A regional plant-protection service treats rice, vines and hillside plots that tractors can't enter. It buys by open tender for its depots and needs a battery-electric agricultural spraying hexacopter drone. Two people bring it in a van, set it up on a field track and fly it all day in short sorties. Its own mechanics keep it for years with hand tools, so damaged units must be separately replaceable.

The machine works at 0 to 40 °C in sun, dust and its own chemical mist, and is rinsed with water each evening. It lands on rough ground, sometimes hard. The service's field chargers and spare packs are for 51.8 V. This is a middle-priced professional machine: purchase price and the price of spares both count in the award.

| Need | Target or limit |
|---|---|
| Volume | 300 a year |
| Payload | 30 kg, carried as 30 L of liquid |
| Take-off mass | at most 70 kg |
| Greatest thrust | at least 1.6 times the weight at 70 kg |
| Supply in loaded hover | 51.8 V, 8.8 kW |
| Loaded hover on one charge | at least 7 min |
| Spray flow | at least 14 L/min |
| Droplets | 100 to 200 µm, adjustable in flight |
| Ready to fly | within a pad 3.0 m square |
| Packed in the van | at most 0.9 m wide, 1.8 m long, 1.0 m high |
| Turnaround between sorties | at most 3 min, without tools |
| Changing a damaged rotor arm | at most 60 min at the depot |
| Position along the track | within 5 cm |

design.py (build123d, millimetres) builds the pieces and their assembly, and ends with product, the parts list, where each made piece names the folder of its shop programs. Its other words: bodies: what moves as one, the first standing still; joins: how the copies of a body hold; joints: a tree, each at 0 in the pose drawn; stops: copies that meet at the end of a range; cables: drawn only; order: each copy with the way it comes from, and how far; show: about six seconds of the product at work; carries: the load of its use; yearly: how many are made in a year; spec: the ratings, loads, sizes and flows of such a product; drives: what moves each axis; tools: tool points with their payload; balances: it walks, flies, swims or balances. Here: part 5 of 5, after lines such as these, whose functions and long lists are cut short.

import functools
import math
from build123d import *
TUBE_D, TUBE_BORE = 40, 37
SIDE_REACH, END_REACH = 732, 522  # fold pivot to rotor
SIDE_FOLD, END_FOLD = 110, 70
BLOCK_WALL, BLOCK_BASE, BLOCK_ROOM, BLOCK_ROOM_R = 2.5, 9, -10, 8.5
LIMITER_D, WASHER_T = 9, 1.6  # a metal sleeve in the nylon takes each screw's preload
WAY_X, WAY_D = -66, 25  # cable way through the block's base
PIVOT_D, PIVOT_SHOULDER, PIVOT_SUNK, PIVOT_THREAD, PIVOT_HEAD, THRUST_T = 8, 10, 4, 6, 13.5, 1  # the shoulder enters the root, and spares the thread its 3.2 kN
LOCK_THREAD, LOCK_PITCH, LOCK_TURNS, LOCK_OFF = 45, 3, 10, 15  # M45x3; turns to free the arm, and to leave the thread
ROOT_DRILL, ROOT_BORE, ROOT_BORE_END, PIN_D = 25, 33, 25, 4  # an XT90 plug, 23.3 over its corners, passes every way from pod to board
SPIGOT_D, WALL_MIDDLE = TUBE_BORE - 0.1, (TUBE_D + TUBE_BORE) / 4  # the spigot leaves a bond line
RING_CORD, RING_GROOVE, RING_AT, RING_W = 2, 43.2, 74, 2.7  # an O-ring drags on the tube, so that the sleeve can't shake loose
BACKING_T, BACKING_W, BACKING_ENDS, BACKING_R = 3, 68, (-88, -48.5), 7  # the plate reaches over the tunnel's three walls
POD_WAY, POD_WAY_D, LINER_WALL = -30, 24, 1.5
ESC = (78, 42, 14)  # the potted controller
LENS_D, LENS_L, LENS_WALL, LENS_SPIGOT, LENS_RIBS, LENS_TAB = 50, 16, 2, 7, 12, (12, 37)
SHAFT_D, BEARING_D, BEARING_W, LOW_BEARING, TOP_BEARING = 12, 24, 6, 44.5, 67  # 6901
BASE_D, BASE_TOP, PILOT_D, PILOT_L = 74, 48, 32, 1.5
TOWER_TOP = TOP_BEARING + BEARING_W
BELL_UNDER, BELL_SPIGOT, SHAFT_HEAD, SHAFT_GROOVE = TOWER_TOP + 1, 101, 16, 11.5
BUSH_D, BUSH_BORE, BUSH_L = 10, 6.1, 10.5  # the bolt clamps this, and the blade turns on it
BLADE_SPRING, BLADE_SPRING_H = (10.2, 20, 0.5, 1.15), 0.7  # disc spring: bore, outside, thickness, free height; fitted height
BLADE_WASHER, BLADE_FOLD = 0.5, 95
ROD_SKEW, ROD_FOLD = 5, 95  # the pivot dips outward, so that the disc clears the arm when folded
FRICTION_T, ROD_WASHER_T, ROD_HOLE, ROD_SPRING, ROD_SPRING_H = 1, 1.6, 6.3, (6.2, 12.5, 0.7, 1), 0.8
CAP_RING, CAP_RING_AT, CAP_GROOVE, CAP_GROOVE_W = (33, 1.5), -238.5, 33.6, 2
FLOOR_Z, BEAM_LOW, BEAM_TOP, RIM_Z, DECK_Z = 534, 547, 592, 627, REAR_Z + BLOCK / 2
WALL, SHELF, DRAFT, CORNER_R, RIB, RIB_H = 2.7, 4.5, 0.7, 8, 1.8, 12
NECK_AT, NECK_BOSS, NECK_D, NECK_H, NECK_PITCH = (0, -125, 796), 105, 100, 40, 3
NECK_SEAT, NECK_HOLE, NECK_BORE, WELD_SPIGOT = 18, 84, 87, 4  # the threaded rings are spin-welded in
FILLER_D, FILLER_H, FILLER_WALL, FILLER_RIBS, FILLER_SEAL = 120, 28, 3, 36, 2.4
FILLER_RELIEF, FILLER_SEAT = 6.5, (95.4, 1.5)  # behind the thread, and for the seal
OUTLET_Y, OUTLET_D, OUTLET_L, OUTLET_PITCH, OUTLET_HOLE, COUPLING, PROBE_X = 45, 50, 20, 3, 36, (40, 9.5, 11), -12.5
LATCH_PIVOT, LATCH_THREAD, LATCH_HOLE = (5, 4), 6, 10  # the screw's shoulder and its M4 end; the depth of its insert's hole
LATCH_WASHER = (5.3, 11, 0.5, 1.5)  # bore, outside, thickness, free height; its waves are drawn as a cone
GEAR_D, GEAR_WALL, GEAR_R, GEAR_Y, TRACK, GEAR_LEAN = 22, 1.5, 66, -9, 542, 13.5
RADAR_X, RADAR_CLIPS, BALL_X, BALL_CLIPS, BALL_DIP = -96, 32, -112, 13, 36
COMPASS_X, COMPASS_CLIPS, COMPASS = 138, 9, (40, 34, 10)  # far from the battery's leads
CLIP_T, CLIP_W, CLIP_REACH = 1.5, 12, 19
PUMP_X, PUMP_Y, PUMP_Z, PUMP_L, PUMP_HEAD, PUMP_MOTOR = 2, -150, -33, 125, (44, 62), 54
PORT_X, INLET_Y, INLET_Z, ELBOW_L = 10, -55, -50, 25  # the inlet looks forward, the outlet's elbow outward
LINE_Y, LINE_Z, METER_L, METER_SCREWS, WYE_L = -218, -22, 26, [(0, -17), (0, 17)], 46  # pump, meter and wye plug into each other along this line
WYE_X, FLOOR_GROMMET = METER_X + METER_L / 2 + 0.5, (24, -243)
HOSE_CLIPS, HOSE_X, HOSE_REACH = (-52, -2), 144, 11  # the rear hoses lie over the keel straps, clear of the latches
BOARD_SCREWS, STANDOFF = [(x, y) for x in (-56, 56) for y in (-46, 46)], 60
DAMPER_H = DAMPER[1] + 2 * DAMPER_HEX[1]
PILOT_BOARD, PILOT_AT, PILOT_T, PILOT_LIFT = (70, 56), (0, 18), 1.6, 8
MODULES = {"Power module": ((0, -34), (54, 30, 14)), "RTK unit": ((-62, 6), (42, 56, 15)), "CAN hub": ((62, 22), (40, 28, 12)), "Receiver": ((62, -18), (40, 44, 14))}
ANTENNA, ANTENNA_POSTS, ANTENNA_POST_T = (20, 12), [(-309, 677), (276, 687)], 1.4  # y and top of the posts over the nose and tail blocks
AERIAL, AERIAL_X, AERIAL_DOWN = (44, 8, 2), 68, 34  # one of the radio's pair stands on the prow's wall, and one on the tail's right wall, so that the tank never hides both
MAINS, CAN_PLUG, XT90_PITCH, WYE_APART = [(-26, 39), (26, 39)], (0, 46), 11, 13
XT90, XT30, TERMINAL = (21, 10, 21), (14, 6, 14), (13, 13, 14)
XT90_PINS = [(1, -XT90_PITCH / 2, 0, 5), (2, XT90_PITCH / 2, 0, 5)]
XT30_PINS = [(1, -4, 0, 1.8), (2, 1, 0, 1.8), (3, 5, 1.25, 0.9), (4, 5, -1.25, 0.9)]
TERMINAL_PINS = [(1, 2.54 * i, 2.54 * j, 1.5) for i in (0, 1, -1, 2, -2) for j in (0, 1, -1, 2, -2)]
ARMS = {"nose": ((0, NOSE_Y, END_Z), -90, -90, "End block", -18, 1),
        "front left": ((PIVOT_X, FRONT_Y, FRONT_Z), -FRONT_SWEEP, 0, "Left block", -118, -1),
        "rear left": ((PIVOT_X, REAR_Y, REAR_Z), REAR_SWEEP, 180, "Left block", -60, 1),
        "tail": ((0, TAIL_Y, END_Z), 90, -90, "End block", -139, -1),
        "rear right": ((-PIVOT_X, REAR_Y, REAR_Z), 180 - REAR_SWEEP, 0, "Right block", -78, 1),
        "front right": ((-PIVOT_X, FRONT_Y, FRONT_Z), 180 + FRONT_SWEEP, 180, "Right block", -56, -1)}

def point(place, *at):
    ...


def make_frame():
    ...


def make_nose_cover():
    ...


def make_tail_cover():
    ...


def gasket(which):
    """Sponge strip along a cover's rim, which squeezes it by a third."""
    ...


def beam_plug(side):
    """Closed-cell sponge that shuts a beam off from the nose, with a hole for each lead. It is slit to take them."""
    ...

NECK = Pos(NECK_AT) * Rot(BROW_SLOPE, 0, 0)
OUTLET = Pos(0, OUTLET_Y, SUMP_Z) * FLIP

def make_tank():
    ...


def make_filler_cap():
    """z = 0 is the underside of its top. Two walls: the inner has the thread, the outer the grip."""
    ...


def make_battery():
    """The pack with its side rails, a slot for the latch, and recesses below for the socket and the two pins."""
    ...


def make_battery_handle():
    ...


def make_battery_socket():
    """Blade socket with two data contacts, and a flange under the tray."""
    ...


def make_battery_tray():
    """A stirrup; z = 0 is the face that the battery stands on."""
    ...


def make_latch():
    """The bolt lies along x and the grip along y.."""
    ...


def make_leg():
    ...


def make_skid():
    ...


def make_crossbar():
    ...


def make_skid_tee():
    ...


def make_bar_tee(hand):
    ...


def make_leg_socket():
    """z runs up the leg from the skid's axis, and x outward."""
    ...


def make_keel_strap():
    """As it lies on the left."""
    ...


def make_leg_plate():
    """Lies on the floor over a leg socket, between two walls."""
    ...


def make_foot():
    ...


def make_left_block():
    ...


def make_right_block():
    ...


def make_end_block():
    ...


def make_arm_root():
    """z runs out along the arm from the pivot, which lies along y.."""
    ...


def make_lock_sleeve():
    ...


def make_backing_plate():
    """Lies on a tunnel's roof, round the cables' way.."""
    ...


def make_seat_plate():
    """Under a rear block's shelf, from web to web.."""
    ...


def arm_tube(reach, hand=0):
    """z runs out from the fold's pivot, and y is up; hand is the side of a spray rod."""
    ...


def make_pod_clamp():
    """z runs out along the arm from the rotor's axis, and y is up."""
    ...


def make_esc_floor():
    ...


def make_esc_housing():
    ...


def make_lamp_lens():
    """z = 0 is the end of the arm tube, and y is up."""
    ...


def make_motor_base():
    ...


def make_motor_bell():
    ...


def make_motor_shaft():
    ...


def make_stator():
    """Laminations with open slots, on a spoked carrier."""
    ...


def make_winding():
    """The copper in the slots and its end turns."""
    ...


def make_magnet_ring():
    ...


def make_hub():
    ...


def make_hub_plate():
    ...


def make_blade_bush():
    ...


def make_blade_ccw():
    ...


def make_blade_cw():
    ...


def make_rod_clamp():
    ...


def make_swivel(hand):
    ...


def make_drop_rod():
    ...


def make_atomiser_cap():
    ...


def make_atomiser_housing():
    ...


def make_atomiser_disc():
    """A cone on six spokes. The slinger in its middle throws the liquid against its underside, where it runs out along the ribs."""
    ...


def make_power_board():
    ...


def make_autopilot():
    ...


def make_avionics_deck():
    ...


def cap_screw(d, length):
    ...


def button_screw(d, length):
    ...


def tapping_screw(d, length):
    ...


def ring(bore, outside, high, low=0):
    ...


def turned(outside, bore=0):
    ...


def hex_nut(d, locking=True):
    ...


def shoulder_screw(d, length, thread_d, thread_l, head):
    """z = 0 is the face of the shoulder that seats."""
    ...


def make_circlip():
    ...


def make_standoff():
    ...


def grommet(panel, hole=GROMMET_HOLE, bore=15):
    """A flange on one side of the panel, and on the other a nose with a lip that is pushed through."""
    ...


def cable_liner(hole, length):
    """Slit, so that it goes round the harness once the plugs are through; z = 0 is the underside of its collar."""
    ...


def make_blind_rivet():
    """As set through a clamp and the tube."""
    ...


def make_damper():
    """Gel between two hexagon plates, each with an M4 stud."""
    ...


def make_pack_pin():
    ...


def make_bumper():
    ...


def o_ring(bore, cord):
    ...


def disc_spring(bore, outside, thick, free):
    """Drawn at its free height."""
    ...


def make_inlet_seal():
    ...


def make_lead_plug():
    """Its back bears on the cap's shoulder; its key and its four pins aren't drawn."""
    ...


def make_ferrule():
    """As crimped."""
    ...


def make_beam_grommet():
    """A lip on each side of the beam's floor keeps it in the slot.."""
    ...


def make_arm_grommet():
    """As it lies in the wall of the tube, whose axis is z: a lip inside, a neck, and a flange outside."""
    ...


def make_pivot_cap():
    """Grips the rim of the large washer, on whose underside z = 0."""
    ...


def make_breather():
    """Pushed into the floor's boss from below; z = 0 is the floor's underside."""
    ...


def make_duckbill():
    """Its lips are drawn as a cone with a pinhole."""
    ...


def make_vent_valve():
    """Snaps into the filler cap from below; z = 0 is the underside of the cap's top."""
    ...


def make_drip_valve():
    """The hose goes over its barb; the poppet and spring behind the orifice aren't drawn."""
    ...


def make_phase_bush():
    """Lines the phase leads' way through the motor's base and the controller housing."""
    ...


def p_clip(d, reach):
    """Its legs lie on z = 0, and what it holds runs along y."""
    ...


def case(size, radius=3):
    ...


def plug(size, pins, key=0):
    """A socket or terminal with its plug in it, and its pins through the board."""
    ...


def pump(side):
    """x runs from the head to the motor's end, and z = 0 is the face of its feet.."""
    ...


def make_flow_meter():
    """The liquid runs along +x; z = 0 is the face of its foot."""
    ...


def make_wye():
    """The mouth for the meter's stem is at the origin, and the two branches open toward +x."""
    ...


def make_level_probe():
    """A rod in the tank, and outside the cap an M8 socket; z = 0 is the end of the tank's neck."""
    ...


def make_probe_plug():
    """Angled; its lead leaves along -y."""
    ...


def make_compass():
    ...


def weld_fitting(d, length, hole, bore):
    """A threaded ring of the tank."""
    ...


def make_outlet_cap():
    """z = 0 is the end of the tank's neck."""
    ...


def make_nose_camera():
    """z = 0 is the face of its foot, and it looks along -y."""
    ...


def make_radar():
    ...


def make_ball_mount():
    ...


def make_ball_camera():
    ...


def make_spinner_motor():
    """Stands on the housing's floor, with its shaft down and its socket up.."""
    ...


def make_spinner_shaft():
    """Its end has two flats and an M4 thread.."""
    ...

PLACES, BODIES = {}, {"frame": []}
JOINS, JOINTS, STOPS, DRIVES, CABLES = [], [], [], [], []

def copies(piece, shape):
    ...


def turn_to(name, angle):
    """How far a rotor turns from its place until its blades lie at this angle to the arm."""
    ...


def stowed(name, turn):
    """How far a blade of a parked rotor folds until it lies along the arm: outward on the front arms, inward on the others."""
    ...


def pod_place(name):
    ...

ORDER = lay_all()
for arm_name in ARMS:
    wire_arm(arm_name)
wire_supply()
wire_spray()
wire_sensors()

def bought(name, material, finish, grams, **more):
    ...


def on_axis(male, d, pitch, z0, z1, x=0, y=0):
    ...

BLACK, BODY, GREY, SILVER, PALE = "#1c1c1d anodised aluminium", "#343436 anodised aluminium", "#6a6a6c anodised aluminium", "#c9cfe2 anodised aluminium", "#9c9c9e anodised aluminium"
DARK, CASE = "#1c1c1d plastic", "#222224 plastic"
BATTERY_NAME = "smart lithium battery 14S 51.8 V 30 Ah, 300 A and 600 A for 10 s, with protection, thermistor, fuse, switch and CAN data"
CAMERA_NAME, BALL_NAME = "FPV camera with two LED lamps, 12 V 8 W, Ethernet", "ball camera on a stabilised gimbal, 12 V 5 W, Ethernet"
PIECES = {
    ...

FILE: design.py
    "Arm bumper": bought("self-adhesive bumper pad 30 x 50 x 10", "rubber", "#3c3c3e rubber", 15),
    "Phase bush": bought("rubber cable bush 14 x 11.4 x 8, with collar", "rubber", "black rubber", 0.6),
    "Way bush": bought("slit sleeve grommet 25 x 22 x 16, with collar", "rubber", "black rubber", 2.2),
    "Pod liner": bought("slit sleeve grommet 24 x 21 x 7, with collar", "rubber", "black rubber", 1),
    "Beam grommet": bought("oval push-in grommet with snap lip, EPDM, slot 46 x 18, panel 2.5 to 3", "rubber EPDM", "black rubber", 1),
    "Floor grommet": bought("push-in grommet with snap lip, EPDM, hole 20, bore 15, panel 2.5 to 3", "rubber EPDM", "black rubber", 2),
    "Battery": bought(BATTERY_NAME, "PC-ABS", "#6e6e70 plastic", 9770),
    "Battery handle": bought(BATTERY_NAME, "TPE", CASE, 30),
    "Battery socket": bought("battery blade socket 60 V, 300 A and 600 A for 10 s, anti-spark, with two data contacts", "PA6", CASE, 75),
    "Battery pin": bought("bullet-nose locating pin 12 x 34, tapped M4, acetal", "acetal", CASE, 4, threads=[on_axis(False, 4, 0.7, 0, 12)]),
    "Motor plug": bought("XT90 plug and board socket, 90 A, 120 A peak", "PA6", "#e8b81c plastic", 14),
    "Small plug": bought("XT30 (2+2) plug and board socket, 15 A, with two signal pins", "PA6", "#e8b81c plastic", 2),
    "Battery terminal": bought("board power terminal M8 with lug and screw, 300 A and 600 A for 10 s", "brass", "brass", 20),
    "Power module": bought("power module 60 V to 5 V 3 A and 12 V 3 A, fused, with pack voltage output", "aluminium", BLACK, 32),
    "RTK unit": bought("dual-antenna RTK GNSS receiver, 5 V 2 W", "aluminium", BLACK, 45),
    "CAN hub": bought("CAN hub, 12 V 0.5 W", "ABS", CASE, 14),
    "Receiver": bought("2.4 GHz air unit: control receiver and video transmitter, two Ethernet camera ports, 12 V 6 W", "aluminium", BLACK, 35),
    "Radio antenna": bought("self-adhesive 2.4 GHz antenna, coaxial lead", "ABS", CASE, 1.5),
    "Compass": bought("three-axis compass module, 12 V 0.3 W, two CAN ports", "ABS", CASE, 14, threads=[on_axis(False, 4, 0.7, 0, -9, CLIP_REACH, y) for y in (-COMPASS_CLIPS, COMPASS_CLIPS)]),
    "RTK antenna": bought("active GNSS antenna, 3.3 V, coaxial lead", "ABS", CASE, 12),
    "Nose camera": bought(CAMERA_NAME, "ABS", "#121213 plastic", 80),
    "Lamp pane": bought(CAMERA_NAME, "PC", "white plastic", 0.5),
    "Camera pane": bought(CAMERA_NAME, "glass", "white plastic", 0.5),
    "Camera gimbal": bought(BALL_NAME, "ABS", "#5c5c5e plastic", 55, threads=[on_axis(False, 4, 0.7, 0, -9, CLIP_REACH, y) for y in (-BALL_CLIPS, BALL_CLIPS)]),
    "Ball camera": bought(BALL_NAME, "ABS", DARK, 60),
    "Radar": bought("24 GHz terrain radar, 12 V 2 W, CAN with terminator", "ABS", "#3a3a3c plastic", 95, threads=[on_axis(False, 4, 0.7, 0, -9, CLIP_REACH, y) for y in (-RADAR_CLIPS, RADAR_CLIPS)]),
    "Bar clip": bought("P-clip 22 mm, nylon, M4", "PA6", DARK, 2, flexible=True),
    "Grey bar clip": bought("P-clip 22 mm, grey nylon, M4", "PA6", "#9c9c9e plastic", 2, flexible=True),
    "Hose clip": bought("P-clip 8 mm, nylon, M4", "PA6", DARK, 1),
    "Standoff": bought("hexagon standoff M4 x 60, male and female, aluminium", "aluminium", "aluminium", 7, threads=[on_axis(True, 4, 0.7, 0, -8), on_axis(False, 4, 0.7, STANDOFF, STANDOFF - 10)]),
    "Deck damper": bought("silicone gel vibration mount 12 x 10, two M4 studs on 13 mm hexagon end plates, 0.8 N/mm", "silicone", "#58585a rubber", 5.5,
                          threads=[on_axis(True, 4, 0.7, 0, -8), on_axis(True, 4, 0.7, DAMPER_H, DAMPER_H + 8)]),
    "Clinch standoff": {"bought": "STANDOFF M3x8"},
    "Clinch nut": {"bought": "CLINCH M4"},
    "Insert M3": {"bought": "INSERT M3x6"},
    "Insert M4": {"bought": "INSERT M4x8"},
    "Screw M3x6": {"bought": "ISO7380 M3x6 A2"},
    "Screw M3x8": {"bought": "ISO7380 M3x8 A2", "finish": "blackened steel"},
    "Screw M4x10": {"bought": "ISO7380 M4x10 A2", "finish": "blackened steel"},
    "Button screw M4x12": {"bought": "ISO7380 M4x12 A2"},
    "Button screw M6x20": {"bought": "ISO7380 M6x20 A2"},
    "Button screw M4x40": {"bought": "ISO7380 M4x40 A2"},
    "Button screw M4x35": {"bought": "ISO7380 M4x35 A2"},
    "Screw M4x12": {"bought": "ISO4762 M4x12 A2"},
    "Screw M4x16": {"bought": "ISO4762 M4x16 A2", "finish": "blackened steel"},
    "Screw M4x30": {"bought": "ISO4762 M4x30 A2"},
    "Button screw M6x35": {"bought": "ISO7380 M6x35 A2", "finish": "blackened steel"},
    "Screw M6x16": {"bought": "ISO4762 M6x16 A2"},
    "Nut M4": {"bought": "ISO10511 M4 stainless", "finish": "blackened steel"},
    "Plain nut M4": {"bought": "ISO4032 M4 stainless"},
    "Nut M6": {"bought": "ISO7040 M6 stainless"},
    "Tapping screw 4.2": {"bought": "TAPPING 4.2x13 A2"},
}

SIDE_ARMS, ROTORS = [name for name in ARMS if " " in name], [f"{name} rotor" for name in ARMS]
SPRAYING = {**dict.fromkeys(ROTORS, 1800), **{f"{name} disc": 2880 for name in SIDE_ARMS}, "left pump": 1440, "right pump": 1440}
PARKED = {**{f"{name} rotor": 1800 + turn_to(name, 90) for name in ARMS}, **{f"{name} lock": 360 * LOCK_TURNS for name in ARMS}, "rear left rod": ROD_FOLD, "rear right rod": ROD_FOLD,
          **{f"{name} blade {blade}": stowed(name, turn) for name in ARMS for blade, turn in (("A", 0), ("B", 180))}}
SHOW = [{"move": SPRAYING, "seconds": 3, "steady": True}, {"move": PARKED, "seconds": 1.2},
        {"move": {f"{name} arm": SIDE_FOLD if " " in name else END_FOLD for name in ARMS if not name.startswith("front")}, "seconds": 1.2},
        {"move": {"front left arm": SIDE_FOLD, "front right arm": SIDE_FOLD}, "seconds": 1.2}]

if __name__ == "__main__":
    assembly = Compound(children=[
        *copies("Frame", make_frame()),  # Frame
        *copies("Nose cover", make_nose_cover()),  # Nose cover
        *copies("Tail cover", make_tail_cover()),  # Tail cover
        *copies("Tank", make_tank()),  # Tank
        *copies("Filler cap", make_filler_cap()),  # Filler cap
        *copies("Battery tray", make_battery_tray()),  # Battery tray
        *copies("Latch", make_latch()),  # Latch
        *copies("Avionics deck", make_avionics_deck()),  # Avionics deck
        *copies("Distribution board", make_power_board()),  # Distribution board
        *copies("Autopilot", make_autopilot()),  # Autopilot
        *copies("Leg", make_leg()),  # Leg
        *copies("Skid", make_skid()),  # Skid
        *copies("Crossbar", make_crossbar()),  # Crossbar
        *copies("Skid tee shell", make_skid_tee()),  # Skid tee shell
        *copies("Left tee shell", make_bar_tee(1)),  # Left tee shell
        *copies("Right tee shell", make_bar_tee(-1)),  # Right tee shell
        *copies("Leg socket", make_leg_socket()),  # Leg socket
        *copies("Foot", make_foot()),  # Foot
        *copies("Left block", make_left_block()),  # Left block
        *copies("Right block", make_right_block()),  # Right block
        *copies("End block", make_end_block()),  # End block
        *copies("Backing plate", make_backing_plate()),  # Backing plate
        *copies("Keel strap", make_keel_strap()),  # Keel strap
        *copies("Leg plate", make_leg_plate()),  # Leg plate
        *copies("Seat plate", make_seat_plate()),  # Seat plate
        *copies("Arm root", make_arm_root()),  # Arm root
        *copies("Lock sleeve", make_lock_sleeve()),  # Lock sleeve
        *copies("Grey lock sleeve", make_lock_sleeve()),  # Grey lock sleeve
        *copies("Pod clamp", make_pod_clamp()),  # Pod clamp
        *copies("Controller housing", make_esc_housing()),  # Controller housing
        *copies("Controller floor", make_esc_floor()),  # Controller floor
        *copies("Lamp lens", make_lamp_lens()),  # Lamp lens
        *copies("Motor base", make_motor_base()),  # Motor base
        *copies("Motor bell", make_motor_bell()),  # Motor bell
        *copies("Motor shaft", make_motor_shaft()),  # Motor shaft
        *copies("Hub", make_hub()),  # Hub
        *copies("Hub plate", make_hub_plate()),  # Hub plate
        *copies("Blade bush", make_blade_bush()),  # Blade bush
        *copies("Anticlockwise blade", make_blade_ccw()),  # Anticlockwise blade
        *copies("Clockwise blade", make_blade_cw()),  # Clockwise blade
        *copies("Rod clamp", make_rod_clamp()),  # Rod clamp
        *copies("Left swivel", make_swivel(1)),  # Left swivel
        *copies("Right swivel", make_swivel(-1)),  # Right swivel
        *copies("Drop rod", make_drop_rod()),  # Drop rod
        *copies("Atomiser cap", make_atomiser_cap()),  # Atomiser cap
        *copies("Atomiser housing", make_atomiser_housing()),  # Atomiser housing
        *copies("Atomiser disc", make_atomiser_disc()),  # Atomiser disc
        *copies("Side tube", arm_tube(SIDE_REACH, 1)),  # Side tube
        *copies("Mirrored side tube", arm_tube(SIDE_REACH, -1)),  # Mirrored side tube
        *copies("End tube", arm_tube(END_REACH)),  # End tube
        *copies("Stator", make_stator()),  # Stator
        *copies("Winding", make_winding()),  # Winding
        *copies("Magnet ring", make_magnet_ring()),  # Magnet ring
        *copies("Bearing outer ring", ring(16, BEARING_D, BEARING_W)),  # Bearing outer ring
        *copies("Bearing inner ring", ring(SHAFT_D, 15.8, BEARING_W)),  # Bearing inner ring
        *copies("Shim", ring(SHAFT_D + 0.1, 15.8, BELL_UNDER - TOWER_TOP)),  # Shim
        *copies("Circlip", make_circlip()),  # Circlip
        *copies("Speed controller", case(ESC)),  # Speed controller
        *copies("Lamp", ring(0, SPIGOT_D - 2 * LENS_WALL - 0.1, LENS_WALL)),  # Lamp
        *copies("Blade washer", ring(BUSH_D + 0.2, BLADE_SPRING[1], BLADE_WASHER)),  # Blade washer
        *copies("Blade spring", disc_spring(*BLADE_SPRING)),  # Blade spring
        *copies("Blade bolt", cap_screw(6, 20)),  # Blade bolt
        *copies("Thrust washer", ring(PIVOT_D + 0.1, 16, THRUST_T)),  # Thrust washer
        *copies("Pivot screw", shoulder_screw(PIVOT_D, PIVOT_SHOULDER, 6, PIVOT_THREAD, (13, 5.5, 4))),  # Pivot screw
        *copies("Sleeve O-ring", o_ring(TUBE_D, RING_CORD)),  # Sleeve O-ring
        *copies("Cap O-ring", o_ring(*CAP_RING)),  # Cap O-ring
        *copies("Tube pin", turned([(PIN_D / 2 - 0.4, 0), (PIN_D / 2, 0.4), (PIN_D / 2, 5.6), (PIN_D / 2 - 0.4, 6)])),  # Tube pin
        *copies("Blind rivet", make_blind_rivet()),  # Blind rivet
        *copies("Compression limiter", ring(6.6, LIMITER_D, SHELF)),  # Compression limiter
        *copies("Washer M6", ring(6.4, 12, WASHER_T)),  # Washer M6
        *copies("Wave washer", disc_spring(*LATCH_WASHER)),  # Wave washer
        *copies("Latch screw", shoulder_screw(*LATCH_PIVOT, 4, LATCH_THREAD, (9, 3.5, 2.5))),  # Latch screw
        *copies("Friction washer", ring(6.4, 20, FRICTION_T)),  # Friction washer
        *copies("Large washer M6", ring(6.4, 18, ROD_WASHER_T)),  # Large washer M6
        *copies("Rod spring", disc_spring(*ROD_SPRING)),  # Rod spring
        *copies("Inlet seal", make_inlet_seal()),  # Inlet seal
        *copies("Atomiser plug", make_lead_plug()),  # Atomiser plug
        *copies("Hose ferrule", make_ferrule()),  # Hose ferrule
        *copies("Arm grommet", make_arm_grommet()),  # Arm grommet
        *copies("Pivot cap", make_pivot_cap()),  # Pivot cap
        *copies("Breather", make_breather()),  # Breather
        *copies("Drain valve", make_duckbill()),  # Drain valve
        *copies("Drip valve", make_drip_valve()),  # Drip valve
        *copies("Atomiser motor", make_spinner_motor()),  # Atomiser motor
        *copies("Atomiser shaft", make_spinner_shaft()),  # Atomiser shaft
        *copies("Left pump", pump(1)),  # Left pump
        *copies("Left pump rotor", ring(0, 20, PUMP_L - 16.1, 16.1)),  # Left pump rotor
        *copies("Right pump", pump(-1)),  # Right pump
        *copies("Right pump rotor", ring(0, 20, PUMP_L - 16.1, 16.1)),  # Right pump rotor
        *copies("Flow meter", make_flow_meter()),  # Flow meter
        *copies("Spray wye", make_wye()),  # Spray wye
        *copies("Filler neck", weld_fitting(NECK_D, NECK_H - NECK_SEAT, NECK_HOLE, NECK_BORE)),  # Filler neck
        *copies("Outlet boss", weld_fitting(OUTLET_D, OUTLET_L, OUTLET_HOLE, 38)),  # Outlet boss
        *copies("Outlet cap", make_outlet_cap()),  # Outlet cap
        *copies("Level probe", make_level_probe()),  # Level probe
        *copies("Probe plug", make_probe_plug()),  # Probe plug
        *copies("Filler seal", ring(NECK_BORE - 1, FILLER_SEAT[0] + 0.6, FILLER_SEAL)),  # Filler seal
        *copies("Vent valve", make_vent_valve()),  # Vent valve
        *copies("Left beam plug", beam_plug(1)),  # Left beam plug
        *copies("Right beam plug", beam_plug(-1)),  # Right beam plug
        *copies("Nose gasket", gasket("nose")),  # Nose gasket
        *copies("Tail gasket", gasket("tail")),  # Tail gasket
        *copies("Arm bumper", make_bumper()),  # Arm bumper
        *copies("Phase bush", make_phase_bush()),  # Phase bush
        *copies("Way bush", cable_liner(WAY_D, BACKING_T + SHELF + BLOCK_BASE - 0.5)),  # Way bush
        *copies("Pod liner", cable_liner(POD_WAY_D, 7)),  # Pod liner
        *copies("Floor grommet", grommet(WALL)),  # Floor grommet
        *copies("Beam grommet", make_beam_grommet()),  # Beam grommet
        *copies("Battery", make_battery()),  # Battery
        *copies("Battery handle", make_battery_handle()),  # Battery handle
        *copies("Battery socket", make_battery_socket()),  # Battery socket
        *copies("Battery pin", make_pack_pin()),  # Battery pin
        *copies("Motor plug", plug(XT90, XT90_PINS, 2.5)),  # Motor plug
        *copies("Small plug", plug(XT30, XT30_PINS, 1.5)),  # Small plug
        *copies("Battery terminal", plug(TERMINAL, TERMINAL_PINS)),  # Battery terminal
        *copies("Power module", case(MODULES["Power module"][1])),  # Power module
        *copies("RTK unit", case(MODULES["RTK unit"][1])),  # RTK unit
        *copies("CAN hub", case(MODULES["CAN hub"][1])),  # CAN hub
        *copies("Receiver", case(MODULES["Receiver"][1])),  # Receiver
        *copies("Radio antenna", case(AERIAL, 1)),  # Radio antenna
        *copies("Compass", make_compass()),  # Compass
        *copies("RTK antenna", turned([(ANTENNA[0] / 2, 0), (ANTENNA[0] / 2, ANTENNA[1] - 3), (ANTENNA[0] / 2 - 3, ANTENNA[1])])),  # RTK antenna
        *copies("Nose camera", make_nose_camera()),  # Nose camera
        *copies("Lamp pane", ring(0, 18, 1.5)),  # Lamp pane
        *copies("Camera pane", ring(0, 12, 1.5)),  # Camera pane
        *copies("Camera gimbal", make_ball_mount()),  # Camera gimbal
        *copies("Ball camera", make_ball_camera()),  # Ball camera
        *copies("Radar", make_radar()),  # Radar
        *copies("Bar clip", p_clip(GEAR_D, CLIP_REACH)),  # Bar clip
        *copies("Grey bar clip", p_clip(GEAR_D, CLIP_REACH)),  # Grey bar clip
        *copies("Hose clip", p_clip(8, HOSE_REACH)),  # Hose clip
        *copies("Standoff", make_standoff()),  # Standoff
        *copies("Deck damper", make_damper()),  # Deck damper
        *copies("Clinch standoff", ring(3, 4.2, PILOT_LIFT)),  # Clinch standoff
        *copies("Clinch nut", turned([(2.7, -0.9), (2.7, 0), (3.95, 0), (3.95, 2)], 4)),  # Clinch nut
        *copies("Insert M3", ring(3, 4, 6, -6)),  # Insert M3
        *copies("Insert M4", ring(4, 5, 8, -8)),  # Insert M4
        *copies("Screw M3x6", button_screw(3, 6)),  # Screw M3x6
        *copies("Screw M3x8", button_screw(3, 8)),  # Screw M3x8
        *copies("Screw M4x10", button_screw(4, 10)),  # Screw M4x10
        *copies("Button screw M4x12", button_screw(4, 12)),  # Button screw M4x12
        *copies("Button screw M6x20", button_screw(6, 20)),  # Button screw M6x20
        *copies("Button screw M4x40", button_screw(4, 40)),  # Button screw M4x40
        *copies("Button screw M4x35", button_screw(4, 35)),  # Button screw M4x35
        *copies("Screw M4x12", cap_screw(4, 12)),  # Screw M4x12
        *copies("Screw M4x16", cap_screw(4, 16)),  # Screw M4x16
        *copies("Screw M4x30", cap_screw(4, 30)),  # Screw M4x30
        *copies("Button screw M6x35", button_screw(6, 35)),  # Button screw M6x35
        *copies("Screw M6x16", cap_screw(6, 16)),  # Screw M6x16
        *copies("Nut M4", hex_nut(4)),  # Nut M4
        *copies("Plain nut M4", hex_nut(4, False)),  # Plain nut M4
        *copies("Nut M6", hex_nut(6)),  # Nut M6
        *copies("Tapping screw 4.2", tapping_screw(4.2, 13)),  # Tapping screw 4.2
    ])

product = {
    "name": "Crop-spraying hexacopter",
    "yearly": 300,
    "pieces": PIECES,
    "bodies": BODIES,
    "joins": JOINS,
    "joints": JOINTS,
    "stops": STOPS,
    "drives": DRIVES,
    "tools": [{"on": "Tank-1", "at": [0, -15, 480], "payload_kg": 30}],
    "balances": True,
    "cables": CABLES,
    "order": ORDER,
    "carries": [{"on": ["Tank-1"], "newtons": 300}],
    "show": SHOW,
    "spec": {"grams": 19000 + 9800, "volts": 51.8, "watts": 8800,
             "loads": [{"on": f"Motor base-{k}", "newtons": 206, "way": [0, 0, 1], "at": list(point(pod_place(name), 0, 0, BASE_TOP))} for k, name in enumerate(ARMS, 1) if name in ("front left", "rear left")],
             "flows": [{"of": "water", "bar": 0, "in": list(point(NECK, 0, 0, NECK_SEAT)), "out": list(point(OUTLET * Pos(0, 0, OUTLET_L), COUPLING[0] - 12, *COUPLING[1:])), "bore": 8},
                       *({"of": "water", "bar": 3.5, "in": [side * (PUMP_X + PORT_X), LINE_Y, FLOOR_Z + LINE_Z], "out": [side * (WYE_X + WYE_L - 2), LINE_Y, FLOOR_Z + LINE_Z + WYE_APART / 2], "bore": 5}
                         for side in (1, -1))]},
}
